Research laboratories want a benchtop analyzer that counts dyed cells one at a time as they flow past light, and measures the colours of each. Their present machines need a room and a full-time operator.

1. Volume: 500 a year.
2. Closed, it stands on a bench within 650 mm wide, 500 mm deep and 450 mm high. With its liquids it weighs 35 kg at most, so that two people can carry it.
3. The customers' dyes need light at 405, 488, 561 and 637 nm. Report 14 colours, forward scatter and side scatter for every cell.
4. Cells pass singly at any sample rate from 20 to 1,000 microlitres a minute. One filling lasts two hours at the highest rate.
5. Cell concentration is right to within 5%.
6. It takes sample tubes from 8.5 x 45 to 17 x 100 mm. One hand loads a tube, with no more than 15 N.
7. Carry-over from one sample to the next stays under 1%.
8. Users change optical filters and liquid filters without tools. A cover that hinges upwards stays where it is left.
9. It is a class 1 laser product under IEC 60825-1. Leaked saline never reaches mains parts (IEC 61010-1).
10. Supply is 100 to 240 V through an IEC C14 inlet, 150 W at most. Results go to a computer by USB. Rooms are at 15 to 30 °C.
11. Unit cost is 20,000 euros at most, with tooling spread over the first 1,500 instruments.
12. We are an instrument maker with a small machine shop. We can pay for four large moulds at most, and have two people who can align optics.

# The design

**What 1 mL a minute does to single file**

The usual way to line cells up is to squeeze the sample with clean sheath liquid. In a 0.25 mm channel, a 10 µm sample thread fills 1/800 of the section. The middle flows about twice as fast as the average, so 1 mL of sample needs roughly 400 mL of sheath. A 1 L bottle would last under three minutes, not two hours.

So cells are brought to the axis before they meet the sheath. A transducer at 2.6 MHz is bonded along a glass capillary of 0.35 bore, and its standing wave pushes them to the middle. Sheath then only spaces and carries them, at up to 5 mL a minute. In two hours 600 mL of sheath and 120 mL of sample reach the 1 L waste bottle, which leaves 280 mL for rinsing.

**Metering a known volume**

A peristaltic pump is cheap, but it pulses and its tube wears, and both spoil the concentration. A glass syringe of 6.5 bore and 30 stroke displaces 33.2 x 30 = 995 microlitres. On a 1 mm lead screw, 20 to 1,000 microlitres a minute is 0.6 to 30 rpm. Liquid at 2 bar pushes back with 0.2 x 33.2 = 6.6 N; the drive is laid out for 60 N, to cover seal friction.

A rotary valve joins the syringe to one of six ports. Its groove is 1.1 wide and the land between neighbouring ports 1.3, so it cannot bridge two. A spring of about 79 N presses the PTFE rotor on 165 mm² of lapped PPSU: 0.48 MPa. Above about 5 bar it should weep, and a slot leads the weep out below, clear of the motor.

**Optics above, liquid outside the dry box**

Side by side, the optical plate (0.148 m²), the electronics box (0.116) and the bottle tray (0.044) cover 0.31 of the 0.325 m² allowed, before any housing, hose or air gap. So the optics go on top.

Below them, two side walls, a bulkhead and the rear panel form a box for mains and electronics. Pumps, main filter and bottles stand in front of the bulkhead, over a tray. Syringe, valve and buffer tank hang outside the left wall, where two floor holes drain leaks into the base rim.

The plate is 12 mm aluminium on four rubber mounts, which keep pump vibration from the beams. It weighs 4.8 kg. In steel it would weigh 14 kg and take the instrument from 29 to 38 kg, over the limit.

**Four beams on one line, fifteen colours off it**

Each laser meets a 45-degree dichroic mirror that joins its beam to the common axis. A 3 mm mirror shifts a beam passing through it by 0.95, so the mounts are staggered by that much.

The quartz cell shows a flat 9 wide, 3 from the channel. A lens of NA 1.2 needs 2 x 3 x tan(asin(1.2/1.46)) = 8.7. Spacers 20 long carry the clamping screws' load, and the quartz has 0.15 of room at each end, so only its two seals touch it there.

One row of 15 detectors at 27 mm pitch would be 405 long, and the last colour would pass 14 mirrors. Four fibres to four banks cut that to three. Mirrors and filters sit in keyed holders that drop in one way only, so the two aligners have only the beams and lenses to set.

**A tube lifted by one hand**

A motorised lift would add a drive and a finger trap, so the user slides an acetal lifter up two 8 mm rods. Lowered, its cup rim is 102 under the probe, and a 100 mm tube goes in upright. It rises 119, and a sprung ball holds it there.

Pushed at the nose tip, 53 from the rods, a guide of 48 at friction 0.28 gives 2 x 0.28 x 53/48 = 0.62. At 1 it would jam, so the guide is tall and the cup low.

The syringe rinses the probe, and a pump draws the rinse up through a sleeve round it.

**A housing with three large moulds**

Lid, band and base rim are moulded in ABS. Moulding the two side panels, front panel and bottle door as well would make seven large tools against four allowed. These are 3 mm sheet with large bends, painted. Front panel and bottle door are aluminium, because the door is about 385 wide across the front and stops against the panel.

A prop for the lid would take a second hand. Two friction hinges give 4 Nm; the lid, estimated at 1.45 kg with its centre 0.22 m out, needs 3.1 Nm. An 8 mm steel cross member takes their torque to the rear posts.

**Making and buying at 500 a year**

Filter holders run to 15,000 a year and bank hoods to 2,000, which pays for small moulds; they ask for draft and one pull. Frame pieces are cut and bent sheet, with holes clear of the bends. Heat sink, lens mounts and hinge parts are sawn from profile and drilled in jigs, so each keeps one section. Wetted blocks are machined from PPSU with stock drills and open sealing faces. Lasers, detectors, mirror mounts, lens stage, syringe, pumps, motors and power supply are bought.

**Order of assembly**

The syringe pump goes on the left wall, controller and power supply on the right, pumps on the bulkhead and the lifter in its bay. Side walls and bay are riveted to the floor, and the bulkhead to the side walls. The optical plate is built separately and lowered on. Tubes and leads follow, then alignment and the laser shroud. The frame stands in the rim; panels, cross member, band and lid close it.

**Check against the brief**

1. Volume: not yet shown. The hours that 500 a year ask of our small machine shop, with 2,000 filter banks among them, must be worked out before release; the rest is to be tested in production.
2. Size: met, at 580 wide, 443 deep over hinges and knob, and 402 high. The open lid reaches about 780 high and 55 further back. Mass: about 29 kg by estimate, to be weighed.
3. Signals: met, with four lasers, 15 photomultipliers and one scatter diode.
4. Rate: met, in doses of up to 1 mL, after which the syringe refills. Two hours of liquid: met by the sums above. Single file is to be tested.
5. Concentration: to be tested.
6. Tubes: met for size, with a 17.5 cup for the widest and an 8.9 sleeve for the narrowest. Force: missed at the worst place. Leaving the detent takes about 6 N, so 9 N at the cup but 6/(1 - 0.62) = 16 N at the nose tip. A softer detent spring must bring the 6 N down to 4, with the lifter's weight of about 1.3 N included, which makes 4/(1 - 0.62) = 10.5 N; this push, and whether the spring still holds up a full tube, are to be tested.
7. Carry-over: to be tested. The sleeve ends 2 above the probe tip and dips into the sample too, and its outside is not rinsed. It must be dipped into a tube of clean rinse between samples, one step more for the user.
8. Filters: met. Hoods lift off, and liquid filters clip in. The lid's hold has 0.9 Nm in hand by estimate, to be tested.
9. Laser class: to be tested. A switch cuts the lasers when the shroud comes off. Leaks: not yet met. Liquid units stand outside the dry box, but a leak at the cell could spread over the plate to its cable opening, and one at the syringe could follow the drive's arm through its slot. The tray holds about 0.3 L round the bottles, not a whole litre. Power supply, mains wires and the back of the inlet must get a watertight cover of their own; whether the supply stays cool enough in it at 30 °C is to be tested.
10. Power: met. The 24 V units add up to 72 W, and controller and losses bring it to about 100 W. Inlet and USB: met. Running at 30 °C is to be tested.
11. Cost: not costed, so not shown. Parts, labour and tooling over 1,500 instruments must be priced against the 20,000 euros before release. Sheet panels, sawn profiles and few large moulds serve it.
12. Moulds: met, with three large ones. Alignment must take each aligner under a day per instrument: to be tested.

The only fuse is in the mains inlet, with none in the 24 V branches, so a shorted lead could overheat and catch fire. Each branch must get a fuse on the controller, sized to its lead.

I also accept that bonded door parts are replaced together, and that some plugs are crimped on after their leads pass the grommets.

The model below still lacks all four changes. I won't release it without the mains cover, the fuses, and the sums of shop hours and cost; the spring and the rinse step can be settled on the first prototypes.

design.py (build123d, millimetres) builds the pieces and their assembly, and ends with product, the parts list, where each made piece names the folder of its shop programs. Its other words: bodies: what moves as one, the first standing still; joins: how the copies of a body hold; joints: a tree, each at 0 in the pose drawn; holds_by: the pair that keeps a setting, or hand, or load; stops: copies that meet at the end of a range; loops: pins that close a linkage; couples: gears, screws, belts and cables; followers: pushed along until they touch; springs: their two ends; cables: drawn only; order: each copy with the way it comes from, and how far; show: about six seconds of the product at work; along: threaded on before the wire is fixed; yearly: how many are made in a year; spec: the ratings, loads, sizes and flows of such a product. Part 1 of 4:

FILE: design.py
"""Benchtop acoustic focusing flow cytometer: four lasers, sixteen detectors, syringe metering."""
import math
from collections import namedtuple

from build123d import *

# The rear is at -x, the front at +x, the syringe door at -y.

# Housing. All its outlines are radii about the same four corner centres.
CORNER_X, CORNER_Y = 155, 232
FOOT_D, FOOT_H = 27, 17
FEET = [(x, y) for x in (-170, 170) for y in (-252, 252)]
RIM_TOP, RIM_T, RIM_RIBS = 28, 3, (-100, 0, 140)
PANEL_R, PANEL_T, PANEL_TOP = 54, 3, 334
SIDE, FRONT = CORNER_Y + PANEL_R, CORNER_X + PANEL_R
SEAM_X, SEAM_GAP, SEAM_R, REAR_OPENING = 47.5, 1, 3, 200
BAND_Z, BAND_EDGE, DECK_TOP, LID_Z, HEIGHT = 323, 327, 339.5, 344, 402
SKIN_R, SKIN_T, DRAFT, LID_FILLET, ROOT_R = 57.5, 3.5, 1, 4, 0.9
BAND_T, GUIDE_RIB, GUIDE_RIB_X, GUIDE_RIB_Y = 3, (10, 1.8, 12), (-130, -40, 25, 70, 140), (-190, -70, 70, 190)
DECK_Z, LIP, RELIEF_X = DECK_TOP - SKIN_T, 2.5, -160
POST_TOP, CROSS_T, CROSS_X = 327, 8, -194
LID_RIBS, GUSSET_Y, GUSSET_Z, GUSSET_END = (-55, 55), (-22, 22), 354, -90
HINGE_Y, HINGE_Z, BARREL_D, LEAF_T = (-145, 145), 342, 9, 2
LEAF_HOLES, LEAF_ROWS, NUT_PLATE, NUT_PLATE_UP = [(-9, 0), (9, 0)], (-11, 12), (36, 36, 3), 10
LID_CATCH_X, LID_CATCH_H, LID_CATCH_HOLES, STRIKE, STRIKE_T = 196, 12, [(0, -15), (0, 15)], (20, 30, 26), 1.5
LID_GRIP, STAY_TOP, STAY_Y, STAY_Z = (6, 120, 3), (-118, 370), 272, 354
STAY, STAY_BLOCK, SHOULDER_D = (190, 12, 5), (50, 25, 8), 5.5
RAIL_X, RAIL_Y, RAIL_H, KEYHOLE_D, KEYHOLE_L = (-190, 180), (242, 270), 25, 11.5, 10
TONGUE, TONGUE_Z, TONGUE_X = (30, 15), 30, (-130, 25, 70)

# Doors
DOOR_Z0, DOOR_Z1, DOOR_R, DOOR_GAP = 46, 273, 11, 1.5
DOOR_MID = (DOOR_Z0 + DOOR_Z1) / 2
WINDOW_X0, WINDOW_X1, LEDGE_LAP, LEDGE_IN, LEDGE_CORNER = -142, -32, 5, 5.5, 23
BOTTLE_DOOR_X, BOTTLE_DOOR_Y = 123, 100
STRIP_L, STRIP_T, STRIP_REACH, PIVOT_SET, PIVOT_DEPTH = 194, 3, 33, 16, 4
PIN_D, PIN_L, PIN_IN, KNUCKLE_D, BLOCK_L, BLOCK_BACK, END_PLAY = 4, 45, 12, 7, 28, 6, 0.5
BLOCK_SECTION = [(-10, 1.7 - PIVOT_DEPTH), (-4, 0.5 - PIVOT_DEPTH), (3, -PIVOT_DEPTH), (10, -PIVOT_DEPTH),  # one side follows the corner
                 (10, BLOCK_BACK), (-10, BLOCK_BACK)]
DOOR_BLOCK_W, DOOR_STUD_X, DOOR_KNOB = 30, (-8.5, 8.5), (-150, 235)
CATCH_D, CATCH_NECK, CATCH_H, STUD_D, STUD_HEAD = 17, 14, 4, 10, 12
WINDOW_CATCH, DOOR_CATCH = (WINDOW_X1 - DOOR_R, DOOR_Z1 - DOOR_R), (-200, 258)
MAGNET_HOLE, CATCH_PLATE = 10.1, (30, 44)
LAMPS = [(y, 295) for y in (170, 185, 200)]

# Frame
FLOOR_R, FLOOR_T, FLOOR_Z = 44, 3, 26
SHEET, FLANGE, RIVET_HOLE, M3_HOLE, M4_HOLE, M6_HOLE, CLINCH_HOLE, GROMMET_HOLE = 2, 28, 4.1, 3.4, 4.5, 6.6, 4.2, 16
WALL_Y, WALL_X0, WALL_X1, WALL_TOP, SEAM_Y = 230, -198, 55, 268, 215
WALL_RIVETS, END_HOLES, ISOLATOR_X, ISOLATOR_H = (-170, -72, 25), (60, 235), (-175, 27), 12
END_FIXINGS = [(y, z) for y in (-SEAM_Y, SEAM_Y) for z in END_HOLES]
REAR_FLANGE, REAR_Y = 52, 187
REAR_FIXINGS = [(y, z) for y in (-REAR_Y, REAR_Y) for z in END_HOLES]
DRAINS = [(-50, -255), (0, -255)]  # a leak behind the syringe door runs off into the base rim
POST_D, PILLAR_L, REAR_T = 12, 65, 1.5
BAY_Y, BAY_W, BAY_TOP, BAY_OPENING = 185, 94, 330, (80, DOOR_Z0, DOOR_Z1)
BAY_X = WALL_X1 + SHEET + PILLAR_L + SHEET
BAY_PILLARS, BAY_GROMMET, BAY_VALVE = [(-12, 222), (12, 222)], (0, 265), [(-12, 320), (12, 320)]
BAY_RIVETS = [(BAY_X - 16, BAY_Y + y) for y in (-25, 25)]
LEFT_GROMMET, FRONT_GROMMETS = (-25, 244), [(-100, 244), (150, 244)]
TRAY, TRAY_AT, TRAY_T, TRAY_DRAFT = (134, 332, 18), (129, -75), 2.4, 8
DISH, DISH_AT = (76, 86, 10), (164, BAY_Y)
TRAY_Z = FLOOR_Z + 0.1  # its free side comes off the forming tool a little full
BIG_BOTTLES, SMALL_BOTTLES = [(136, -186), (136, -91)], [(136, -12), (136, 51)]
COUPLINGS = [(-11, 0), (11, 0), (0, 11), (0, -11)]  # level probe, vent and lines on a bottle's cap

# Units on the frame: where each stands, and its fixing holes. All that is wet stands outside the box of walls and bulkhead.
RINSE_FILTER, MAIN_FILTER, FILTER_OFF, FILTER_D = (-121, 146), (24, 165), 16, 18
METER, METER_HOLES = (-22, 110), [(0, -25), (0, 25)]
DOOR_SENSOR, LIFT_SENSOR, SENSOR_L, SENSOR_GAP, SENSOR_HOLE = (-134, 245), (0, 198), 40, 1, 5.3
TANK, TANK_HOLES = (25, 155), [(0, -35), (0, 35)]
LOOP, BUBBLE, BUBBLE_HOLES = (70, 225), (118, 225), [(-7, 0), (7, 0)]
PUMPS, PUMP_HOLES = [(-140, 228), (-45, 228)], [(0, -18), (0, 18)]
SUPPLY, SUPPLY_HOLES = (-70, 90), [(-39, 0), (39, 0)]
DIGITISER, DIGITISER_HOLES = (-112, 0), [(-65, -40), (65, 40)]
SOCKETS = [(-70 + 20 * i, y) for y in (-35, 35) for i in range(8)]
FAN, FAN_HOLES = (-77, 235), [(x, y) for x in (-35.75, 35.75) for y in (-35.75, 35.75)]  # 80 mm fan
INLET, INLET_HOLES, USB = (150, 90), [(-20, 0), (20, 0)], (0, 46)
EARTH, FRONT_EARTH, BENCH_EARTH = (105, 70), (122, 308), (-170, 100)
BOARD_AT, BOARD, BOARD_HOLES = (-70, 202), (160, 100, 1.6), [(x, y) for x in (-75, 0, 75) for y in (-45, 45)]
HEADERS = {"laser 1": (-62, 43), "laser 2": (-49, 43), "laser 3": (-36, 43), "laser 4": (-23, 43), "interlock": (-11, 43),
           "lamps": (14, 43), "levels": (36, 43), "transducer": (62, 43), "power": (-63, -42), "digitiser": (-48, -43),
           "fan": (-34, -43), "sheath pump": (-23, -43), "waste pump": (-12, -43), "sample valve": (12, -43),
           "plunger motor": (30, -43), "valve motor": (56, -43), "home": (70, 4), "bubble": (70, -6),
           "flow": (-66, 12), "door": (-67, 22), "lifter": (-54, 22)}

# Perforated guard
GUARD_X0, GUARD_X1, GUARD_Y, GUARD_Z0, GUARD_Z1, GUARD_T = -127, -54, -242, 43, 83, 1
GUARD_GRID, GUARD_PITCH, GUARD_HOLE, GUARD_MID = (11, 4), 6.25, 4.5, (-90.5, 66)
GUARD_FOOT, GUARD_SCREWS = 22, [(-113, -254), (-81, -254), (-140, -254)]

# Syringe pump: 1 mL over a stroke of 30, lead 1
PUMP_X, PLATE_W, PLATE_T, PLATE_Z0, PLATE_Z1, STROKE, LEAD = -75, 46, 6, 38, 245, 30, 1
PLATE_SCREWS = [(x, z) for x in (-15, 15) for z in (44, 238)]
ARM_Z, ARM_W, ARM_H, ARM_END, ARM_SCREWS, SLOT_W = 138, 6, 10, 17, (5.5, 13.5), 7
CAPTURE, CAPTURE_FILLET, BALL_D, BALL_DEPTH = (16, 14, 24), 3.5, 6, 14
THUMB_D, THUMB_H, THUMB_L = 15, 5, 6
CARRIAGE, SHELF, SHELF_SCREWS = (44, 62, 26), (44, 62, 6), (-9, 9)
CARRIAGE_Z = ARM_Z - ARM_H
SHELF_Z = (ARM_Z, CARRIAGE_Z - CARRIAGE[2] - STROKE - SHELF[2])
SCREW_Y, GUIDE_X, GUIDE_Y, GUIDE_D, GUIDE_L, NUT_D, SENSOR_Y = 24, 12, 50, 6, 80, 10, ARM_SCREWS[0]
GUIDES, NUT_HOLES = [(x, GUIDE_Y) for x in (-GUIDE_X, GUIDE_X)], [(-9, SCREW_Y), (9, SCREW_Y)]
NEMA17, NEMA17_PILOT = [(x, SCREW_Y + y) for x in (-15.5, 15.5) for y in (-15.5, 15.5)], 22
VALVE_Z, HEAD_D, HEAD_T, HEAD_FLAT = 209, 43, 23, 15
HEAD_SCREWS, HEAD_PINS = [(-5.5, 10.5), (5.5, -10.5)], [(5, 10.5), (-5, -10.5)]
NEAR_ROW, FAR_ROW = 16.5, 11
PORTS = {0: NEAR_ROW, 24: FAR_ROW, 48: NEAR_ROW, 132: NEAR_ROW, 156: FAR_ROW, 180: NEAR_ROW}  # angle: height
PORT_D, PORT_PITCH, PORT_DEPTH, PASSAGE_D = 6.35, 0.907, 7.5, 1.2  # 1/4-28 UNF flat-bottom ports
ROTOR_D, ROTOR_T, STATOR_Z, PORT_CIRCLE, STEM_D, STEM_L, TANG = 15, 3, 6, 5.5, 9, 7, 3
STATOR_HOLE, GROOVE_W, GROOVE, WEEP = 1, 1.1, 0.8, (3, 1.5)  # the groove is narrower than the 1.3 of land between two ports
ROTOR_SPRING, GEAR_HOLES, GEAR_PILOT = (13.4, 1.6, 8.5), [(-13, -13), (13, 13)], 16
SYRINGE_Y = -PLATE_T - FAR_ROW

# Tube lifter, for tubes from 8.5 x 45 to 17 x 100
LIFT_X, LIFT_Z, LIFT_H, LIFT_TRAVEL, LIFT_W, LIFT_BACK, LIFT_NOSE = 141, 40, 50, 119, 56, 9, 27
LIFT_STEP, NOSE_H, LIFT_END, LEAD_IN = 12, 22, 53, 1
ROD_D, RODS, ROD_L, DETENT_D, DETENT_DROP, DETENT_Z = 8, [(0, -20), (0, 20)], LIFT_H + LIFT_TRAVEL, 4, 0.5, NOSE_H / 2
CUP_X, CUP_D, CUP_DEPTH, CUP_WALL, CUP_DRAIN = 29, 17.5, 16, 26, 4
SLEEVE_BORE, NARROW_BORE, SLEEVE_L, SLEEVE_FLANGE, TUBE = 12.4, 8.9, 14, (22, 8), (12, 75)
BRACKET_RIVETS, DETENT_SPRING, INSERT_D, INSERT_L = [(0, 105), (0, 175)], (3.8, 0.4, 9.5), 6, 10
TARGET_D, TARGET_SUNK = 8, 4  # a screw's head, flush with the lifter's back, is the metal that its sensor sees
SAMPLE_VALVE_Z, PROBE_D, PROBE_BORE, PROBE_L = 284.5, 1.6, 0.6, 128
FITTING_L, COLLAR, JACKET, JACKET_IN = 20, (14, 9), (3, 0.4, 100), 3

# Optics
BENCH_X0, BENCH_X1, BENCH_Y, BENCH_T, BEAM = -192, 118, 232, 12, 31
BENCH_Z, BENCH_MID = WALL_TOP + ISOLATOR_H + BENCH_T, (BENCH_X0 + BENCH_X1) / 2
LASER_X, LASER_Y, LASER_HOLES, LASER_BASE = (-123, -79, -35, 9), -77, [(-15, -30), (15, 30)], (40, 70, 12)
SINK, FINS, FIN, SINK_SCREWS = (172, 92, 4), 8, (2, 24, 10), [(x, y) for x in (-70, 70) for y in (-41, 41)]  # a fin's thickness, height and pitch
MOUNT_W, MOUNT_H, MOUNT_FOOT, MOUNT_T, MOUNT_HOLES = 20, 40, 25, 4, [(-5.5, 11), (5.5, 11)]
MIRROR_HOLES, STAGE_HOLES, STAGE_Y, STAGE_T, GEL = [(0, 19), (0, 29)], [(-15, 24), (15, 24)], 26, 16, 0.2
GLASS_D, GLASS_T, DICHROIC_T, GLASS_SEAT, NOSE_D = 12.7, 3, 1, 12.8, 12  # noses are M12 x 1
WALK = (1 - 1 / math.sqrt(2 * 1.46 ** 2 - 1)) / math.sqrt(2)  # how far each mm of fused silica at 45 degrees shifts a beam aside
CELL_X, CELL, CELL_SCREWS = 70, (11, 6, 24), [(-11, 11), (11, -11)]  # the cell stands over the drip tray; its face of 9 passes NA 1.2
SPACER_D, SPACER_L, CELL_GAP = 10, 20, 0.15  # the spacers take the screws' load, and the quartz touches only its two seals
CELL_SEAT = (CELL[2] - SPACER_L) / 2 + CELL_GAP
MANIFOLD_W, MANIFOLD_H, CAP_H, CHAMBER, SEAL_SEAT, REGISTER = 32, 18, 14, (2, 11), (5.2, 1), (12, 2)
CUP_FLANGE, CUP_BODY, CUP_BORE, CAPILLARY_HOLE = (40, 3), (20, 50), 35, 1.1
BLOCKER, WIRE_HOLE, TUBE_HOLE, INTERLOCK = (CELL_X + 23, 0), (-40, 70), (75, -75), (-100, 117)
SHROUD_X0, SHROUD_X1, SHROUD_Y, SHROUD_T, SHROUD_PILLARS = -188, 132, 118, 1.5, [(-150, 70), (116, -85)]
BANK_L, BANK_Y0, BANK_Y1, BANK_H, BANK_AXIS, BANK_HOLES = 122, -14, 28, 25, 14, [(7, 21), (115, -7)]
BANK_X, BANK_Y, FILTER_Y = (-162, -9), 152, 15
STATIONS = [(22 + 27 * k, -k * WALK * DICHROIC_T) for k in range(4)]  # each follows the shift of the mirrors before it
REBATE, HOOD_T, HOOD_H, HOOD_PLAY = (2.2, 3), 1.8, 40, 0.2
HOLDER_W, HOLDER_T, HOLDER_BELOW, HOLDER_ABOVE, KEY, HOLDER_PLAY = 18, 5, 8.5, 36, (2, 4), 0.2
DECK_OPENINGS = [(SHROUD_X0 - 3, x1, y - half, y + half) for x1, y, half in ((SHROUD_X1 + 3, 0, SHROUD_Y + 3), (BENCH_X1, -160, 25), (BENCH_X1, 160, 25))]

CUT, FLIP = Mode.SUBTRACT, Rot(180, 0, 0)


def spots(points, z=0, on=Location(), up=False):
    """Places at height z of a frame. Screws and drills point down from them, or up."""
    return [on * Pos(x, y, z) * (FLIP if up else Location()) for x, y in points]


def facing(at, way, across=None):
    return Plane(origin=at, x_dir=across, z_dir=way).location


def shifted(points, by):
    return [(x + by[0], y + by[1]) for x, y in points]


def skin_r(z):
    return SKIN_R - (z - LID_Z) * math.tan(math.radians(DRAFT))


# Frames of the faces that carry things
LEFT, RIGHT = Plane.XZ.offset(WALL_Y).location, Plane.XZ.offset(SHEET - WALL_Y).location
REAR, BULKHEAD = Plane.YZ.offset(WALL_X0).location, Plane.YZ.offset(WALL_X1 + SHEET).location
BAY = Plane.YZ.offset(BAY_X).location * Pos(BAY_Y, 0)
SIDE_SKIN, FRONT_SKIN = Plane.XZ.offset(SIDE).location, Plane.YZ.offset(FRONT).location
BACK_SKIN = Pos(-CORNER_X - SKIN_R, 0, LID_Z) * Rot(0, DRAFT, 0) * facing((0, 0, HINGE_Z - LID_Z), (-1, 0, 0), (0, -1, 0))
LID_HINGES = [BACK_SKIN * Pos(y, 0) for y in HINGE_Y]
LID_PIVOT = (BACK_SKIN * Pos(0, 0, BARREL_D / 2 + 0.2)).position
STAY_SHUT, STAY_OPEN = (x + math.sqrt(STAY[0] ** 2 - (z - STAY_Z) ** 2)  # where the stay's foot stands in its rail
                        for x, z in (STAY_TOP, (LID_PIVOT.X + LID_PIVOT.Z - STAY_TOP[1], LID_PIVOT.Z - LID_PIVOT.X + STAY_TOP[0])))
STAYS = [facing((STAY_TOP[0], side * STAY_Y, STAY_TOP[1]), (0, side, 0), (STAY_SHUT - STAY_TOP[0], 0, STAY_Z - STAY_TOP[1])) for side in (-1, 1)]
STAY_SEATS = [facing((STAY_TOP[0], side * (CORNER_Y + skin_r(STAY_TOP[1]) - SKIN_T), STAY_TOP[1]), (0, -side, -math.tan(math.radians(DRAFT))), (1, 0, 0)) for side in (-1, 1)]
STAY_SCREWS = [seat * Pos(0, 0, STAY_BLOCK[2]) for seat in STAY_SEATS] + [stay * Pos(STAY[0], 0) * FLIP for stay in STAYS]
LEAVES = [hinge * Pos(0, row) for row in LEAF_ROWS for hinge in LID_HINGES]
GUIDE_R = PANEL_R - PANEL_T - 0.3 - GUIDE_RIB[0] / 2
GUIDE_RIBS = ([Pos(x, side * (CORNER_Y + GUIDE_R), DECK_Z) * Rot(0, 0, 90 * side) * FLIP for x in GUIDE_RIB_X for side in (-1, 1)]
              + spots([(CORNER_X + GUIDE_R, y) for y in GUIDE_RIB_Y], DECK_Z, up=True))
LID_CATCH, STRIKE_Z = Pos(LID_CATCH_X, 0, DECK_TOP), DECK_TOP + LID_CATCH_H + STRIKE_T + 0.5
LID_STRIKE = Pos(CORNER_X + skin_r(STRIKE_Z) - SKIN_T, 0, STRIKE_Z) * Rot(0, -DRAFT, 0)
PIVOTS = [Pos(WINDOW_X0 - PIVOT_SET, PANEL_T + PIVOT_DEPTH - SIDE, DOOR_MID),
          facing((FRONT - PANEL_T - PIVOT_DEPTH, BOTTLE_DOOR_Y + PIVOT_SET, DOOR_MID), (0, 0, -1), (0, -1, 0))]
BLOCKS = [p * Pos(0, 0, z) for p in PIVOTS for z in (-STRIP_L / 2 - BLOCK_L - END_PLAY / 2, STRIP_L / 2 + END_PLAY / 2)]
BLOCK_FACE = facing((0, BLOCK_BACK, BLOCK_L / 2), (0, 1, 0), (1, 0, 0))
DOOR_NUTS = [block * BLOCK_FACE * Pos(x, 0) for block in BLOCKS[2:] for x in DOOR_STUD_X]
DOOR_STUDS = [nut * Pos(0, 0, -BLOCK_BACK - PIVOT_DEPTH - PANEL_T) for nut in DOOR_NUTS]
CATCHES = [SIDE_SKIN * Pos(*WINDOW_CATCH), FRONT_SKIN * Pos(*DOOR_CATCH)]
FILTERS = [LEFT * Pos(*RINSE_FILTER), BULKHEAD * Pos(*MAIN_FILTER)]
SENSORS = [LEFT * Pos(*DOOR_SENSOR, SIDE - WALL_Y - PANEL_T - PIVOT_DEPTH - PIVOT_SET - 0.5 - STRIP_T - SENSOR_GAP),
           BAY * Pos(*LIFT_SENSOR, LIFT_X - LIFT_BACK - BAY_X - SENSOR_GAP)]
SENSOR_NUTS = [place for wall, at, face in ((LEFT, DOOR_SENSOR, 0), (BAY, LIFT_SENSOR, SHEET)) for place in (wall * Pos(*at, face), wall * Pos(*at, -SHEET) * FLIP)]
EARTH_STUDS = [REAR * Pos(*EARTH, -REAR_T), FRONT_SKIN * Pos(*FRONT_EARTH) * FLIP]
MAINS, CONTROLLER = REAR * Pos(*INLET, -REAR_T), RIGHT * Pos(*BOARD_AT, 10 - SHEET)
PUMP, DRIVE = LEFT * Pos(PUMP_X, 0), Pos(PUMP_X, -WALL_Y, 0)
HOME = DRIVE * Pos(0, SENSOR_Y, SHELF_Z[1] + SHELF[2] + 0.2)  # sees the head of an arm screw 0.7 before the stop
VALVE = PUMP * Pos(0, VALVE_Z, PLATE_T)
SYRINGE = DRIVE * Pos(0, SYRINGE_Y, VALVE_Z - HEAD_FLAT)
LIFTER, SAMPLE_VALVE = Pos(LIFT_X, BAY_Y, LIFT_Z), Pos(LIFT_X + CUP_X, BAY_Y, SAMPLE_VALVE_Z)
DETENT = facing((0, RODS[1][1], DETENT_Z), (1, 0, 0))
TARGET = facing((-LIFT_BACK, LIFT_SENSOR[0], LIFT_SENSOR[1] - LIFT_Z - LIFT_TRAVEL), (-1, 0, 0))
WASH, WASH_PORT = SAMPLE_VALVE * Pos(0, 0, PORT_DEPTH - FITTING_L - COLLAR[1]), facing((-COLLAR[0] / 2, 0, COLLAR[1] / 2), (-1, 0, 0))
BENCH, FLOW_CELL = Pos(0, 0, BENCH_Z), Pos(CELL_X, 0, BENCH_Z)
EARTH_SEATS = [EARTH_STUDS[0] * Pos(0, 0, REAR_T), EARTH_STUDS[1] * Pos(0, 0, PANEL_T) * Rot(0, 0, 180), BENCH * Pos(*BENCH_EARTH, -BENCH_T) * FLIP]
EARTH_LUGS = [seat * Pos(0, 0, 0.5) for seat in EARTH_SEATS] + [EARTH_SEATS[0] * Pos(0, 0, 5.5 + k) * Rot(0, 0, 90 * k) for k in (1, 2, 3)]
MANIFOLD, WASTE_CAP = FLOW_CELL * Pos(0, 0, BEAM - SPACER_L / 2), FLOW_CELL * Pos(0, 0, BEAM + SPACER_L / 2) * Rot(180, 0, 90)
LASERS = [Pos(x, LASER_Y) for x in LASER_X]
HEAT_SINK = Pos(sum(LASER_X) / len(LASER_X), LASER_Y, -BENCH_T) * FLIP
# Each combiner stands aside by the shift of those that follow it, so that all four beams leave the last one on y = 0
MIRROR_MOUNTS = [Pos(x, (len(LASER_X) - 1 - k) * WALK * GLASS_T) * Rot(0, 0, 45) for k, x in enumerate(LASER_X)]
LENS_MOUNTS, STAGE = [Pos(CELL_X - 30, 0) * Rot(0, 0, 90), Pos(CELL_X + 26, 0) * Rot(0, 0, -90)], Pos(CELL_X, STAGE_Y)
STAGE_EYE = facing((0, STAGE_T, BEAM), (0, 1, 0), (1, 0, 0))

BANKS = [Pos(BENCH_MID, 0) * Rot(0, 0, turn) * Pos(x - BENCH_MID, BANK_Y) for turn in (0, 180) for x in BANK_X]
BANK_MID = Pos(BANK_L / 2, (BANK_Y0 + BANK_Y1) / 2)
CHANNELS = [bank * Pos(x, y, BANK_AXIS) for bank in BANKS for x, y in STATIONS][:-1]  # the red bank has three
DICHROIC_SLOT, FILTER_SLOT = Rot(0, 0, 45) * Pos(0, HOLDER_T / 2 - GLASS_T), Pos(0, FILTER_Y)  # the mirror's coated face is centred on the beam
HOLDERS = [BENCH * channel * slot * Rot(90, 0, 0) * Pos(0, 0, -HOLDER_T / 2) for slot in (DICHROIC_SLOT, FILTER_SLOT) for channel in CHANNELS]
BANK_PORTS = [facing((x, BANK_Y1, BANK_AXIS), (0, 1, 0)) for x, _ in STATIONS]
*DETECTORS, SPARE_PORT = [BENCH * bank * port for bank in BANKS for port in BANK_PORTS]
BANK_INLET = facing((0, 0, BANK_AXIS), (-1, 0, 0), (0, -1, 0))

# Hole tables. A pitch taps the hole to that depth; the drill goes deeper by the run-out.
Bore = namedtuple("Bore", "places d depth pitch flat ream run_out", defaults=(0, False, False, 0))


def tapped(places, d, depth, pitch=None):
    pitch = pitch or {2.5: 0.45, 3: 0.5, 4: 0.7, 5: 0.8, 6: 1}[d]
    return Bore(places, d, depth, pitch, run_out=3 * pitch)


def ports(places):
    return Bore(places, PORT_D, PORT_DEPTH - 1.5, PORT_PITCH, flat=True, run_out=1.5)


def floors(places):
    return [place * Pos(0, 0, -PORT_DEPTH) for place in places]


def core_d(bore):
    return round((bore.d - bore.pitch) * 20) / 20 if bore.pitch else bore.d


VALVE_PORTS = [Rot(0, 0, angle) * facing((HEAD_D / 2, 0, z), (1, 0, 0)) for angle, z in PORTS.items()]
SYRINGE_PORT = [facing((0, -HEAD_FLAT, FAR_ROW), (0, -1, 0))]
SHEATH_PORT, WASTE_PORT = [facing((0, -MANIFOLD_W / 2, -8), (0, -1, 0))], [facing((MANIFOLD_W / 2, 0, -8), (1, 0, 0))]
SAMPLE_PORT = spots([(0, 0)], CUP_FLANGE[1] - CUP_BODY[1], up=True)
SELECTOR_PORTS = [FLIP] + [facing((0, 17 * side, 12), (0, side, 0)) for side in (-1, 1)]
AXIS = [(0, 0)]

BAND_HOLES = [Bore([leaf * Pos(*p) for leaf in LEAVES[:2] for p in LEAF_HOLES], M3_HOLE, BAND_T + 0.5)]
CROSS_HOLES = [tapped([p * Pos(0, 0, -BAND_T) for p in BAND_HOLES[0].places], 3, 7.5), Bore(spots(FEET[:2], POST_TOP + CROSS_T), M6_HOLE, CROSS_T + 1)]
LID_HOLES = [Bore([leaf * Pos(*p) for leaf in LEAVES[2:] for p in LEAF_HOLES], M3_HOLE, SKIN_T + 0.5)]
NUT_PLATE_HOLES = [tapped(spots(LEAF_HOLES, NUT_PLATE[2]), 3, NUT_PLATE[2] + 1)]
STAY_HOLES = [Bore(spots(AXIS, STAY[2]), SHOULDER_D + 0.3, STAY[2] + 1), tapped(spots([(STAY[0], 0)], STAY[2]), 4, STAY[2] + 1.5)]
STAY_BLOCK_HOLES = [tapped(spots(AXIS, STAY_BLOCK[2]), 4, STAY_BLOCK[2] + 1.5)]
STRIP_HOLES = [Bore([end * Pos(0, 0, STRIP_L / 2) for end in (FLIP, Location())], PIN_D + 0.1, PIN_IN + 2)]
BLOCK_HOLES = [Bore(spots(AXIS, BLOCK_L), PIN_D + 0.1, BLOCK_L + 1), Bore([BLOCK_FACE], 3, BLOCK_BACK - 1, 0.5, run_out=1.5)]
DOOR_BLOCK_HOLES = BLOCK_HOLES + [Bore(spots([(x, 0) for x in DOOR_STUD_X], on=BLOCK_FACE), M4_HOLE, BLOCK_BACK + PIVOT_DEPTH + 1)]
POST_HOLES = [tapped(spots(AXIS, POST_TOP - FLOOR_Z) + [FLIP], 6, 14)]
SHELF_HEADS = [(x, z + SHELF[2] / 2) for x in SHELF_SCREWS for z in SHELF_Z]
PLATE_SUNK = spots(SHELF_HEADS + shifted(GEAR_HOLES, (0, VALVE_Z)), PLATE_T)
PLATE_HOLES = [Bore(PLATE_SUNK, M3_HOLE, PLATE_T + 1), Bore(PLATE_SUNK, 6, 3.2, flat=True),
               tapped(spots(PLATE_SCREWS, PLATE_T), 3, PLATE_T + 1), tapped(spots(shifted(HEAD_SCREWS, (0, VALVE_Z)), PLATE_T), 2.5, PLATE_T + 1)]
SHELF_HOLES = [Bore(spots(NEMA17), M3_HOLE, SHELF[2] + 1), Bore(spots(GUIDES), GUIDE_D - 0.03, SHELF[2] + 1, ream=True),
               tapped(spots([(0, SENSOR_Y)]), 5, SHELF[2] + 1, 0.5)]
SHELF_EDGE_HOLES = [tapped([facing((x, 0, -SHELF[2] / 2), (0, -1, 0)) for x in SHELF_SCREWS], 3, 8.5)]
CARRIAGE_HOLES = [Bore(spots([(0, SCREW_Y)]), NUT_D, CARRIAGE[2] + 1), Bore(spots(GUIDES[:1]), GUIDE_D + 0.1, CARRIAGE[2] + 1),
                  Bore(spots(GUIDES[1:]), GUIDE_D + 0.3, CARRIAGE[2] + 1), Bore(spots([(0, y) for y in ARM_SCREWS]), M3_HOLE, CARRIAGE[2] + 1),
                  tapped(spots(NUT_HOLES), 3, 7.5)]
CARRIAGE_SUNK = [Bore(spots([(0, y) for y in ARM_SCREWS], -CARRIAGE[2], up=True), 6, 3.5, flat=True)]
CAPTURE_HOLES = [Bore(spots(AXIS), BALL_D + 0.1, BALL_DEPTH + BALL_D / 2, flat=True), tapped(spots([(0, y - SYRINGE_Y) for y in ARM_SCREWS]), 3, ARM_H + 1)]
THUMB_SEAT = facing((0, -CAPTURE[1] / 2, -BALL_DEPTH), (0, -1, 0))
THUMB_HOLE = [tapped([THUMB_SEAT], 4, 6)]
HEAD_FACE_HOLES = [Bore(spots(HEAD_SCREWS, HEAD_T), 5.5, 2.5, flat=True), Bore(spots(HEAD_SCREWS, HEAD_T), 2.7, HEAD_T - STATOR_Z + 1), Bore(spots(HEAD_PINS, HEAD_T), 2.5, 3)]
BODY_HOLES = [Bore(spots(HEAD_SCREWS, STATOR_Z), 2.7, STATOR_Z + 1)]
STATOR_HOLES = [Bore([Rot(0, 0, angle) * Pos(PORT_CIRCLE, 0, STATOR_Z) * FLIP for angle, z in PORTS.items() if z == row] + spots(AXIS, STATOR_Z, up=True) * (row == FAR_ROW),
                     STATOR_HOLE, row - STATOR_Z + 0.5) for row in (NEAR_ROW, FAR_ROW)]
HEAD_PORT_HOLES = [ports(VALVE_PORTS + SYRINGE_PORT), Bore(floors(VALVE_PORTS), PASSAGE_D, HEAD_D / 2 - PORT_DEPTH - PORT_CIRCLE),
                   Bore(floors(SYRINGE_PORT), PASSAGE_D, HEAD_FLAT - PORT_DEPTH)]
ROD_HOLES = [tapped(spots(AXIS, ROD_L) + [FLIP], 3, 7.5)]
LIFTER_HOLES = [Bore(spots(RODS, LIFT_H), ROD_D + 0.2, LIFT_H + 1)]
LIFTER_MOUTHS, MOUTH_D = spots(RODS, LIFT_H) + spots(RODS, up=True), LIFTER_HOLES[0].d + 2 * LEAD_IN
CUP_HOLES = [Bore(spots([(CUP_X, 0)], NOSE_H), CUP_D, CUP_DEPTH), Bore(spots([(CUP_X, 0)], NOSE_H), CUP_DRAIN, NOSE_H + 1)]
COLLAR_BORES = [Bore([FLIP], JACKET[0] + 0.05, JACKET_IN, flat=True), Bore([FLIP], 2.5, COLLAR[1] - 3.5), Bore([FLIP], PROBE_D + 0.05, COLLAR[1] + 1)]
COLLAR_PORT = [Bore([WASH_PORT], 3, 4.5, 0.5, run_out=1.5)]
DETENT_HOLE = [Bore([DETENT * Pos(0, 0, LIFT_NOSE + 1)], d, depth) for d, depth in ((INSERT_D, INSERT_L + 2), (DETENT_D + 0.2, LIFT_NOSE + 1))]
TARGET_HOLES = [Bore([TARGET], TARGET_D, TARGET_SUNK, flat=True), tapped(spots(AXIS, -TARGET_SUNK, TARGET), 4, 9.5)]
BASE_HOLES = [Bore(spots(LASER_HOLES, LASER_BASE[2]), M3_HOLE, LASER_BASE[2] + 1)]
SINK_HOLES = [Bore(spots(SINK_SCREWS, up=True), M3_HOLE, SINK[2] + 1)]
MOUNT_EYE = facing((0, 0, BEAM), (0, -1, 0))
LENS_MOUNT_HOLES = [tapped([MOUNT_EYE], NOSE_D, MOUNT_T + 2, 1), Bore(spots(MOUNT_HOLES, MOUNT_T), M3_HOLE + 0.2, MOUNT_T + 1)]
BANK_BORES = [Bore([BANK_INLET], NOSE_D, 9, 1, run_out=STATIONS[-1][0] - 9), Bore(spots(BANK_HOLES, BANK_H), M3_HOLE, BANK_H + 1),
              Bore(BANK_PORTS, NOSE_D, 9, 1, run_out=BANK_Y1 - 9)]
SEAT_HOLES = [Bore(spots(AXIS, -CELL_SEAT), *SEAL_SEAT, flat=True)]
MANIFOLD_HOLES = SEAT_HOLES + [Bore(spots(AXIS), *CHAMBER), Bore(spots(CELL_SCREWS), M4_HOLE, MANIFOLD_H + 3)]
CAPILLARY_SEAT = [Bore(spots(AXIS, -MANIFOLD_H - REGISTER[1], up=True), CAPILLARY_HOLE, 10)]
CAP_HOLES = SEAT_HOLES + [Bore(spots(AXIS), PASSAGE_D, 8.6), Bore(spots(CELL_SCREWS), M4_HOLE, CAP_H + 3)]
SHEATH_HOLES, WASTE_HOLES = ([ports(port), Bore(floors(port), PASSAGE_D, MANIFOLD_W / 2 - PORT_DEPTH)] for port in (SHEATH_PORT, WASTE_PORT))
LEAD_HOLE = facing((-CUP_BODY[0] / 2, 0, -18), (-1, 0, 0))
SAMPLE_HOLES = [ports(SAMPLE_PORT), Bore(floors(SAMPLE_PORT), CAPILLARY_HOLE, 9), Bore([LEAD_HOLE], 4, 6), Bore(spots(CELL_SCREWS, CUP_FLANGE[1]), M4_HOLE, 4)]
LASER_SCREWS = [p for laser in LASERS for p in spots(LASER_HOLES, on=laser)]
MOUNT_SCREWS = [p for mounts, holes in ((MIRROR_MOUNTS, MIRROR_HOLES), (LENS_MOUNTS, MOUNT_HOLES), ([STAGE], STAGE_HOLES)) for mount in mounts for p in spots(holes, on=mount)]
BANK_SCREWS = [p for bank in BANKS for p in spots(BANK_HOLES, on=bank)]
ISOLATORS = [(x, y) for x in ISOLATOR_X for y in (-SEAM_Y, SEAM_Y)]
BENCH_HOLES = [tapped(LASER_SCREWS + MOUNT_SCREWS + BANK_SCREWS + spots(SHROUD_PILLARS), 3, 7.5), Bore(spots([BLOCKER]), 2.97, 7, ream=True, run_out=1)]
BENCH_UNDER_HOLES = [tapped(spots(ISOLATORS + [BENCH_EARTH], -BENCH_T, up=True), 4, 7.5), tapped(spots([INTERLOCK], -BENCH_T, up=True), 8, BENCH_T + 2, 1),
                     tapped(spots(SINK_SCREWS, on=HEAT_SINK), 3, 7.5), tapped(spots(shifted(CELL_SCREWS, (CELL_X, 0)), -BENCH_T, up=True), 4, BENCH_T + 1.5)]
BENCH_OPENINGS = {(CELL_X, 0): CUP_BODY[0] + 0.4, WIRE_HOLE: 20, TUBE_HOLE: 16}


# Features that several pieces share
def revolved(*profile):
    """A solid of revolution about z, from (radius, z) corners."""
    with BuildPart() as body:
        with BuildSketch(Plane.XZ):
            Polygon(*profile, align=None)
        revolve(axis=Axis.Z)
    return body.part


def drill(table):
    for bore in table:
        r, end = core_d(bore) / 2, -bore.depth - bore.run_out
        thread = [(bore.d / 2, 0), (bore.d / 2, -bore.depth), (r, -bore.depth)] if bore.pitch else [(r, 0)]
        tool = revolved((0, 0), *thread, (r, end), (0, end if bore.flat else end - 0.6 * r))
        with Locations(*bore.places):
            add(tool, mode=CUT)


def box(x0, x1, y0, y1, z0, z1, mode=Mode.ADD):
    with Locations((x0, y0, z0)):
        Box(x1 - x0, y1 - y0, z1 - z0, align=Align.MIN, mode=mode)


def disc(d, z0, z1, at=AXIS, mode=Mode.ADD):
    with Locations(*spots(at, (z0 + z1) / 2)):
        Cylinder(d / 2, z1 - z0, mode=mode)


def pierce(d, points, on=Location(), depth=8):
    with Locations(*spots(points, on=on)):
        Hole(d / 2, depth)


def outline(r):
    with BuildSketch() as plan:
        RectangleRounded(2 * (CORNER_X + r), 2 * (CORNER_Y + r), r)
    return plan.sketch


def slab(r, z0, z1, taper=0):
    with BuildPart() as body:
        extrude(Pos(0, 0, z0) * outline(r), z1 - z0, taper=taper)
    return body.part


def ring(*section):
    """A section of (radius, z) corners, run round the housing."""
    with BuildPart() as body:
        with BuildSketch(Plane.XZ):
            Polygon(*[(CORNER_X + r, z) for r, z in section], align=None)
        sweep(path=outline(PANEL_R).wire())
    return body.part


def roots(body, z):
    """The edges where walls and ribs meet a moulding's floor."""
    return body.edges().filter_by_position(Axis.Z, z - 0.01, z + 0.01)


def flange(a, b, length, t, up=True, ears=0):
    """A flange on the edge a-b of a web that lies left of it, from z = -t to 0. Inside radius t; the length is taken outside."""
    a, b = Vector(*a, -t / 2), Vector(*b, -t / 2)
    along, way = (b - a).normalized(), 1 if up else -1
    section = Plane(origin=a, x_dir=along.cross(Vector(0, 0, 1)), z_dir=-along * way)
    with BuildPart() as body:
        with BuildSketch(section):
            with Locations((0, 1.5 * t)):
                Circle(2 * t)
                Circle(t, mode=CUT)
                Rectangle(2 * t, 2 * t, align=(Align.MIN, Align.MAX), mode=Mode.INTERSECT)
        extrude(amount=(b - a).length, dir=along)
        with BuildSketch(section.offset(ears * way)):
            with Locations((t, 1.5 * t)):
                Rectangle(t, length - 2 * t, align=Align.MIN)
        extrude(amount=(b - a).length + 2 * ears, dir=along)
    return body.part


def pan(x0, x1, y0, y1, lengths, t, up=True, ears=0):
    """A web with four flanges, by its outside sizes."""
    corners = [(x0 + 2 * t, y0 + 2 * t), (x1 - 2 * t, y0 + 2 * t), (x1 - 2 * t, y1 - 2 * t), (x0 + 2 * t, y1 - 2 * t)]
    with BuildPart() as body:
        with BuildSketch():
            Polygon(*corners, align=None)
        extrude(amount=-t)
        for a, b, length in zip(corners, corners[1:] + corners[:1], lengths):
            add(flange(a, b, length, t, up, ears))
    return body.part


def opening(u0, u1, z0, z1, r):
    with BuildSketch() as shape:
        with Locations(((u0 + u1) / 2, (z0 + z1) / 2)):
            RectangleRounded(u1 - u0, z1 - z0, r)
    return shape.sketch


def door_room(gap):
    """The room of the bottle door, which wraps the front left corner."""
    z0, z1, r = DOOR_Z0 + gap, DOOR_Z1 - gap, DOOR_R - gap
    with BuildPart() as room:
        extrude(Plane.XZ * opening(BOTTLE_DOOR_X + gap, 250, z0, z1, r), 330, both=True)
        extrude(Plane.YZ * opening(-320, BOTTLE_DOOR_Y - gap, z0, z1, r), 260, mode=Mode.INTERSECT)
    return room.part


def skin(x0, x1, y0, y1):
    """The part of the side skin that lies within these bounds. Its corners at the seam are rounded."""
    with BuildPart() as panel:
        add(slab(PANEL_R, RIM_TOP, PANEL_TOP))
        add(slab(PANEL_R - PANEL_T, RIM_TOP, PANEL_TOP), mode=CUT)
        with BuildSketch(Plane.XZ * Pos(SEAM_X, 0)):
            Rectangle(SEAM_GAP + 2 * SEAM_R, HEIGHT, align=(Align.CENTER, Align.MIN))
            for edge in (SEAM_GAP / 2, -SEAM_GAP / 2 - 4 * SEAM_R):
                add(opening(edge, edge + 4 * SEAM_R, RIM_TOP, BAND_Z - 0.5, SEAM_R), mode=CUT)
        extrude(amount=SIDE, both=True, mode=CUT)
        box(x0, x1, y0, y1, 0, HEIGHT, Mode.INTERSECT)
    return panel.part


# Housing
def make_base_rim():
    floor, inner = FOOT_H + RIM_T, PANEL_R - PANEL_T
    with BuildPart() as rim:
        with BuildSketch(Plane.XY.offset(RIM_TOP)):
            add(outline(PANEL_R))
        extrude(amount=FOOT_H - RIM_TOP, taper=2)
        fillet(rim.faces().sort_by(Axis.Z)[0].edges(), 4)
        extrude(Pos(0, 0, RIM_TOP) * outline(inner + 0.3), floor - RIM_TOP, taper=DRAFT, mode=CUT)
        add(ring((inner - 5.2, floor), (inner - 3.2, floor), (inner - 3.35, RIM_TOP - 1), (inner - 5.05, RIM_TOP - 1)))  # groove for the tongues
        with BuildSketch(Plane.XY.offset(floor)):  # ribs and bosses under the floor
            with Locations(*[(x, 0) for x in RIM_RIBS]):
                Rectangle(1.8, 2 * CORNER_Y + 60)
            with Locations(*FEET):
                Circle(6)
        extrude(amount=FLOOR_Z - FLOOR_T - floor, taper=DRAFT)
        fillet(roots(rim, floor), ROOT_R)
        pierce(M6_HOLE, FEET, Pos(0, 0, floor))
    return rim.part

def make_band(holes=BAND_HOLES):
    low = skin_r(BAND_Z) - BAND_T
    with BuildPart() as rib:  # leads a panel in and backs it where it is flat; round the corners it has room
        with BuildSketch():
            Rectangle(*GUIDE_RIB[:2])
        extrude(amount=GUIDE_RIB[2], taper=DRAFT)
        chamfer(rib.edges().group_by(Axis.Z)[-1].sort_by(Axis.X)[-1], 4)
    with BuildPart() as inner_lip:
        r = SKIN_R - LIP
        add(ring((r - 2.2, DECK_TOP), (r, DECK_TOP), (r - 0.1, LID_Z - 0.5), (r - 2.1, LID_Z - 0.5)))
        box(-FRONT - 10, RELIEF_X + 4, -SIDE - 10, SIDE + 10, 0, HEIGHT, Mode.INTERSECT)
    with BuildPart() as band:
        add(slab(skin_r(BAND_EDGE), BAND_EDGE, LID_Z, DRAFT))
        add(ring((low, BAND_Z), (low + 1.2, BAND_Z), (skin_r(BAND_EDGE), BAND_EDGE), (low - 1, BAND_EDGE)))
        add(slab(low, BAND_Z, DECK_Z, DRAFT), mode=CUT)
        extrude(Pos(0, 0, LID_Z) * outline(SKIN_R - LIP), DECK_TOP - LID_Z, taper=3, mode=CUT)
        with Locations(*GUIDE_RIBS):
            add(rib.part)
        for posts, high in ((FEET[:2], DECK_Z - POST_TOP - CROSS_T), (FEET[2:], DECK_Z - POST_TOP)):  # bosses on cross member and front posts
            with BuildSketch(Plane.XY.offset(DECK_Z)):
                with Locations(*posts):
                    Circle(POST_D / 2 + 0.2)
            extrude(amount=-high, taper=DRAFT)
        fillet(roots(band, DECK_Z), ROOT_R)
        with Locations(*[place * Pos(GUIDE_RIB[0] / 2 + 2, 0) for place in GUIDE_RIBS]):  # pads keep the panels down, with 0.5 of play
            Box(6, GUIDE_RIB[1] - 0.3, DECK_Z - PANEL_TOP - 0.5, align=(Align.CENTER, Align.CENTER, Align.MIN))
        with BuildSketch(Plane.XZ):  # at the rear the lip steps back under the lid
            Polygon((-FRONT - 10, DECK_TOP), (RELIEF_X, DECK_TOP), (RELIEF_X + 5, LID_Z + 0.5), (-FRONT - 10, LID_Z + 0.5), align=None)
        extrude(amount=SIDE + 10, both=True, mode=CUT)
        add(inner_lip.part)
        for bounds in DECK_OPENINGS:  # shroud and filter banks
            extrude(Pos(0, 0, DECK_Z) * opening(*bounds, 4), SKIN_T, taper=3, mode=CUT)
        with BuildSketch(Plane.XY.offset(DECK_TOP)):
            with Locations(*FEET):
                Circle(M6_HOLE / 2)
        extrude(amount=POST_TOP - DECK_TOP, taper=-DRAFT, mode=CUT)
        pierce(M3_HOLE, LID_CATCH_HOLES, LID_CATCH)
        pierce(6, AXIS, LID_CATCH)
        drill(holes)
    return band.part


def make_cross_member():
    """Backs the band's rear skirt, and leads the hinges' torque into the rear posts."""
    rear, (x, y) = BAND_T - CORNER_X - skin_r(POST_TOP + CROSS_T), FEET[1]
    clear, end = 3 + PANEL_T - FRONT, REAR_OPENING - 3
    half = [(rear, end), (clear, end), (clear, y - 12), (x - 8, y + 11), (x + 11, y + 11), (x + 11, y - 8), (CROSS_X, end - 7)]
    with BuildPart() as member:
        with BuildSketch(Plane.XY.offset(POST_TOP)) as plan:
            Polygon(*half[::-1], *[(u, -v) for u, v in half], align=None)
            fillet(plan.vertices(), 3)
        extrude(amount=CROSS_T)
        drill(CROSS_HOLES)
    return member.part


def make_lid(holes=LID_HOLES):
    ceiling = HEIGHT - SKIN_T
    with BuildPart() as rib:
        with BuildSketch():
            Rectangle(2 * CORNER_X + 80, 2)
        extrude(amount=10, taper=DRAFT)
    rear, front = -CORNER_X - SKIN_R + 2.5, CORNER_X + 40
    with BuildPart() as gusset:  # one on each side of a hinge ties the rear wall to the top
        with BuildSketch(Plane.XY.offset(ceiling)):
            with Locations(((rear + front) / 2, 0)):
                Rectangle(front - rear, 2.2)
        extrude(amount=GUSSET_Z - ceiling, taper=DRAFT / 2)
        with BuildSketch(Plane.XZ):
            Polygon((rear + 4, GUSSET_Z), (front, GUSSET_Z), (front, ceiling - 10), (GUSSET_END, ceiling - 10), align=None)
        extrude(amount=2, both=True, mode=CUT)
    with BuildPart() as lid:
        add(slab(SKIN_R, LID_Z, HEIGHT, DRAFT))
        fillet(lid.faces().sort_by(Axis.Z)[-1].edges(), LID_FILLET)
        with BuildSketch(Plane.XY.offset(LID_Z)):  # finger grip on the front
            with Locations((CORNER_X + SKIN_R, 0)):
                RectangleRounded(2 * LID_GRIP[0], LID_GRIP[1], 5)
        extrude(amount=LID_GRIP[2], taper=DRAFT)
        add(slab(SKIN_R - SKIN_T, LID_Z, ceiling, DRAFT), mode=CUT)
        fillet(roots(lid, ceiling), 2 * ROOT_R)
        with Locations(*spots([(0, y) for y in LID_RIBS], ceiling, up=True)):
            add(rib.part)
        fillet([edge for edge in roots(lid, ceiling) if edge in lid.edges(Select.LAST)], ROOT_R)
        with Locations(*[(0, y + side) for y in HINGE_Y for side in GUSSET_Y]):
            add(gusset.part)
        drill(holes)
    return lid.part


def make_lid_strike():
    (reach, width, high), t = STRIKE, STRIKE_T
    with BuildPart() as strike:
        box(-reach, -2 * t, -width / 2, width / 2, -t, 0)
        add(flange((-2 * t, -width / 2), (-2 * t, width / 2), high, t))
    return strike.part


def make_stay():
    with BuildPart() as stay:
        with BuildSketch():
            with Locations((STAY[0] / 2, 0)):
                SlotCenterToCenter(*STAY[:2])
        extrude(amount=STAY[2])
        drill(STAY_HOLES)
    return stay.part


def make_stay_block():
    with BuildPart() as block:
        Box(*STAY_BLOCK, align=(Align.CENTER, Align.CENTER, Align.MIN))
        drill(STAY_BLOCK_HOLES)
    return block.part


def make_right_rail():
    """Slides under two band screws by its keyholes. The rear end of its closed slot stops the lid at 90 degrees."""
    (x0, x1), bend, width = RAIL_X, RAIL_Y[1] - 2 * SHEET, SHOULDER_D + 0.5
    stop, end = STAY_OPEN + (width - SHOULDER_D) / 2, STAY_SHUT + 2
    with BuildPart() as rail:
        box(x0, x1, RAIL_Y[0], bend, -SHEET, 0)
        add(flange((x1, bend), (x0, bend), RAIL_H, SHEET))
        pierce(KEYHOLE_D, shifted(FEET, (-KEYHOLE_L, 0)))
        with BuildSketch():
            with Locations(*shifted(FEET, (-KEYHOLE_L / 2, 0))):
                SlotCenterToCenter(KEYHOLE_L, M6_HOLE)
        extrude(amount=-SHEET, mode=CUT)
        with BuildSketch(Plane.XZ * Pos(0, STAY_Z - DECK_TOP - SHEET)):
            SlotCenterPoint(((stop + end) / 2, 0), (end, 0), width)
        extrude(amount=-SIDE, mode=CUT)
    return rail.part


def make_left_rail():
    return mirror(make_right_rail(), Plane.XZ)


def make_window_panel():
    with BuildPart() as panel:
        add(skin(-FRONT, SEAM_X, -SIDE, -REAR_OPENING))
        extrude(SIDE_SKIN * opening(WINDOW_X0, WINDOW_X1, DOOR_Z0, DOOR_Z1, DOOR_R), -PANEL_T, mode=CUT)
    return panel.part


def make_right_panel():
    return skin(-FRONT, SEAM_X, REAR_OPENING, SIDE)


def make_front_panel():
    with BuildPart() as panel:
        add(skin(SEAM_X, FRONT, -SIDE, SIDE))
        add(door_room(0), mode=CUT)
        width, sill, top = BAY_OPENING  # sample port
        extrude(FRONT_SKIN * opening(BAY_Y - width / 2, BAY_Y + width / 2, sill, top, DOOR_R), -PANEL_T, mode=CUT)
        pierce(5.1, LAMPS, FRONT_SKIN)
        for stud in DOOR_STUDS + EARTH_STUDS[1:]:
            pierce(4, AXIS, stud)
    return panel.part


def make_bottle_door():
    with BuildPart() as door:
        add(skin(0, FRONT, -SIDE, SIDE))
        add(door_room(DOOR_GAP), mode=Mode.INTERSECT)
        pierce(STUD_D + 0.1, [DOOR_CATCH], FRONT_SKIN)
        pierce(M4_HOLE, [DOOR_KNOB], FRONT_SKIN)
    return door.part


def make_panel_tongue():
    with BuildPart() as tongue:
        with BuildSketch():
            RectangleRounded(*TONGUE, 3)
        extrude(amount=-PANEL_T)
    return tongue.part


def make_pane():
    with BuildPart() as pane:
        with BuildSketch():
            add(opening(WINDOW_X0 + DOOR_GAP, WINDOW_X1 - DOOR_GAP, DOOR_Z0 + DOOR_GAP, DOOR_Z1 - DOOR_GAP, DOOR_R - DOOR_GAP))
        extrude(amount=-PANEL_T)
        pierce(STUD_D + 0.1, [WINDOW_CATCH])
    return pane.part


def make_window_ledge():
    x0, x1, z0, z1 = WINDOW_X0 + LEDGE_IN, WINDOW_X1 - LEDGE_IN, DOOR_Z0 + LEDGE_IN, DOOR_Z1 - LEDGE_IN
    with BuildPart() as ledge:
        extrude(opening(WINDOW_X0 - LEDGE_LAP, WINDOW_X1 + LEDGE_LAP, DOOR_Z0 - LEDGE_LAP, DOOR_Z1 + LEDGE_LAP, DOOR_R), -PANEL_T)
        with BuildSketch() as clear:
            Polygon((x0, z0), (x1 - LEDGE_CORNER, z0), (x1, z0 + LEDGE_CORNER), (x1, z1 - LEDGE_CORNER), (x1 - LEDGE_CORNER, z1), (x0, z1), align=None)
            fillet(clear.vertices(), 5)
            with Locations((WINDOW_X0, DOOR_MID)):  # the hinge strip swings through here
                Rectangle(30, STRIP_L + 3)
        extrude(amount=-PANEL_T, mode=CUT)
        pierce(MAGNET_HOLE, [WINDOW_CATCH])
    return ledge.part


def make_catch_plate():
    with BuildPart() as plate:
        with BuildSketch():
            with Locations((0, CATCH_PLATE[1] / 4)):
                RectangleRounded(*CATCH_PLATE, 5)
        extrude(amount=-PANEL_T)
        pierce(MAGNET_HOLE, AXIS)
    return plate.part


def make_hinge_strip(holes=STRIP_HOLES):
    """A gooseneck about the pivot: its leaf lies on the door, and its heel meets the back of the panel at 90 degrees."""
    t, leaf, back, heel = STRIP_T, PIVOT_SET + 2, PIVOT_SET + 0.5, PIVOT_SET - 4
    with BuildPart() as strip:
        with BuildSketch() as section:
            Polygon((-t / 2, 0), (t / 2, 0), (t / 2, heel - 2.5), (PIVOT_DEPTH, heel), (PIVOT_DEPTH, back), (STRIP_REACH - t, back), (STRIP_REACH - t, t - PIVOT_DEPTH),
                    (leaf, t - PIVOT_DEPTH), (leaf, -PIVOT_DEPTH), (STRIP_REACH, -PIVOT_DEPTH), (STRIP_REACH, back + t), (-t / 2, back + t), align=None)
            fillet([v for v in section.vertices() if v.Y == back + t], t + 0.5)
            fillet([v for v in section.vertices() if v.X == STRIP_REACH - t or (v.X, v.Y) == (STRIP_REACH, -PIVOT_DEPTH)], 0.5)
            Circle(KNUCKLE_D / 2)
        extrude(amount=STRIP_L / 2, both=True)
        drill(holes)
    return strip.part


def make_hinge_block():
    with BuildPart() as block:
        with BuildSketch():
            Polygon(*BLOCK_SECTION, align=None)
        extrude(amount=BLOCK_L)
        drill(BLOCK_HOLES)
    return block.part


def make_door_block():
    """The bottle door's hinge block, bolted to two studs of the front panel."""
    with BuildPart() as block:
        box(-DOOR_BLOCK_W / 2, DOOR_BLOCK_W / 2, -PIVOT_DEPTH, BLOCK_BACK, 0, BLOCK_L)
        drill(DOOR_BLOCK_HOLES)
    return block.part


def make_catch_ring():
    bore, sunk = STUD_D / 2 + 0.05, STUD_HEAD / 2 + 0.1
    return revolved((bore, 0), (CATCH_NECK / 2, 0), (CATCH_D / 2, CATCH_H - 1.5), (CATCH_D / 2, CATCH_H), (sunk, CATCH_H), (sunk, CATCH_H - 1), (bore, CATCH_H - 1))


def make_catch_stud():
    return revolved((0, -PANEL_T), (STUD_D / 2 - 0.4, -PANEL_T), (STUD_D / 2, 0.4 - PANEL_T), (STUD_D / 2, CATCH_H - 1), (STUD_HEAD / 2, CATCH_H - 1), (STUD_HEAD / 2, CATCH_H), (0, CATCH_H))


def make_nut_plate():
    with BuildPart() as plate:
        with BuildSketch():
            with Locations((0, NUT_PLATE_UP)):
                RectangleRounded(*NUT_PLATE[:2], 2)
        extrude(amount=NUT_PLATE[2])
        drill(NUT_PLATE_HOLES)
    return plate.part


# Frame
def make_floor():
    with BuildPart() as floor:
        with BuildSketch():
            add(outline(FLOOR_R))
        extrude(amount=-FLOOR_T)
        pierce(M6_HOLE, FEET)
        pierce(RIVET_HOLE, [(x, y) for x in WALL_RIVETS for y in (-SEAM_Y, SEAM_Y)] + BAY_RIVETS)
        pierce(M3_HOLE, shifted(DIGITISER_HOLES, DIGITISER))
        pierce(CLINCH_HOLE, GUARD_SCREWS)
        pierce(8, DRAINS)
    return floor.part


def side_wall(up):
    """The pan that both side walls start from, with the holes of its flanges."""
    z, rear = (WALL_Y - y - SHEET if up else y - WALL_Y for y in (SEAM_Y, REAR_Y))
    with BuildPart() as wall:
        add(pan(WALL_X0, WALL_X1, FLOOR_Z, WALL_TOP, (FLANGE, FLANGE, FLANGE, REAR_FLANGE), SHEET, up))
        pierce(RIVET_HOLE, [(x, z) for x in WALL_RIVETS], Plane.XZ.offset(-FLOOR_Z).location)
        pierce(M4_HOLE, [(x, z) for x in ISOLATOR_X], Plane.XZ.offset(-WALL_TOP).location)
        pierce(CLINCH_HOLE, [(y, rear) for y in END_HOLES], Plane.YZ.offset(WALL_X0).location)
        pierce(RIVET_HOLE, [(y, z) for y in END_HOLES], Plane.YZ.offset(WALL_X1).location)
    return wall.part
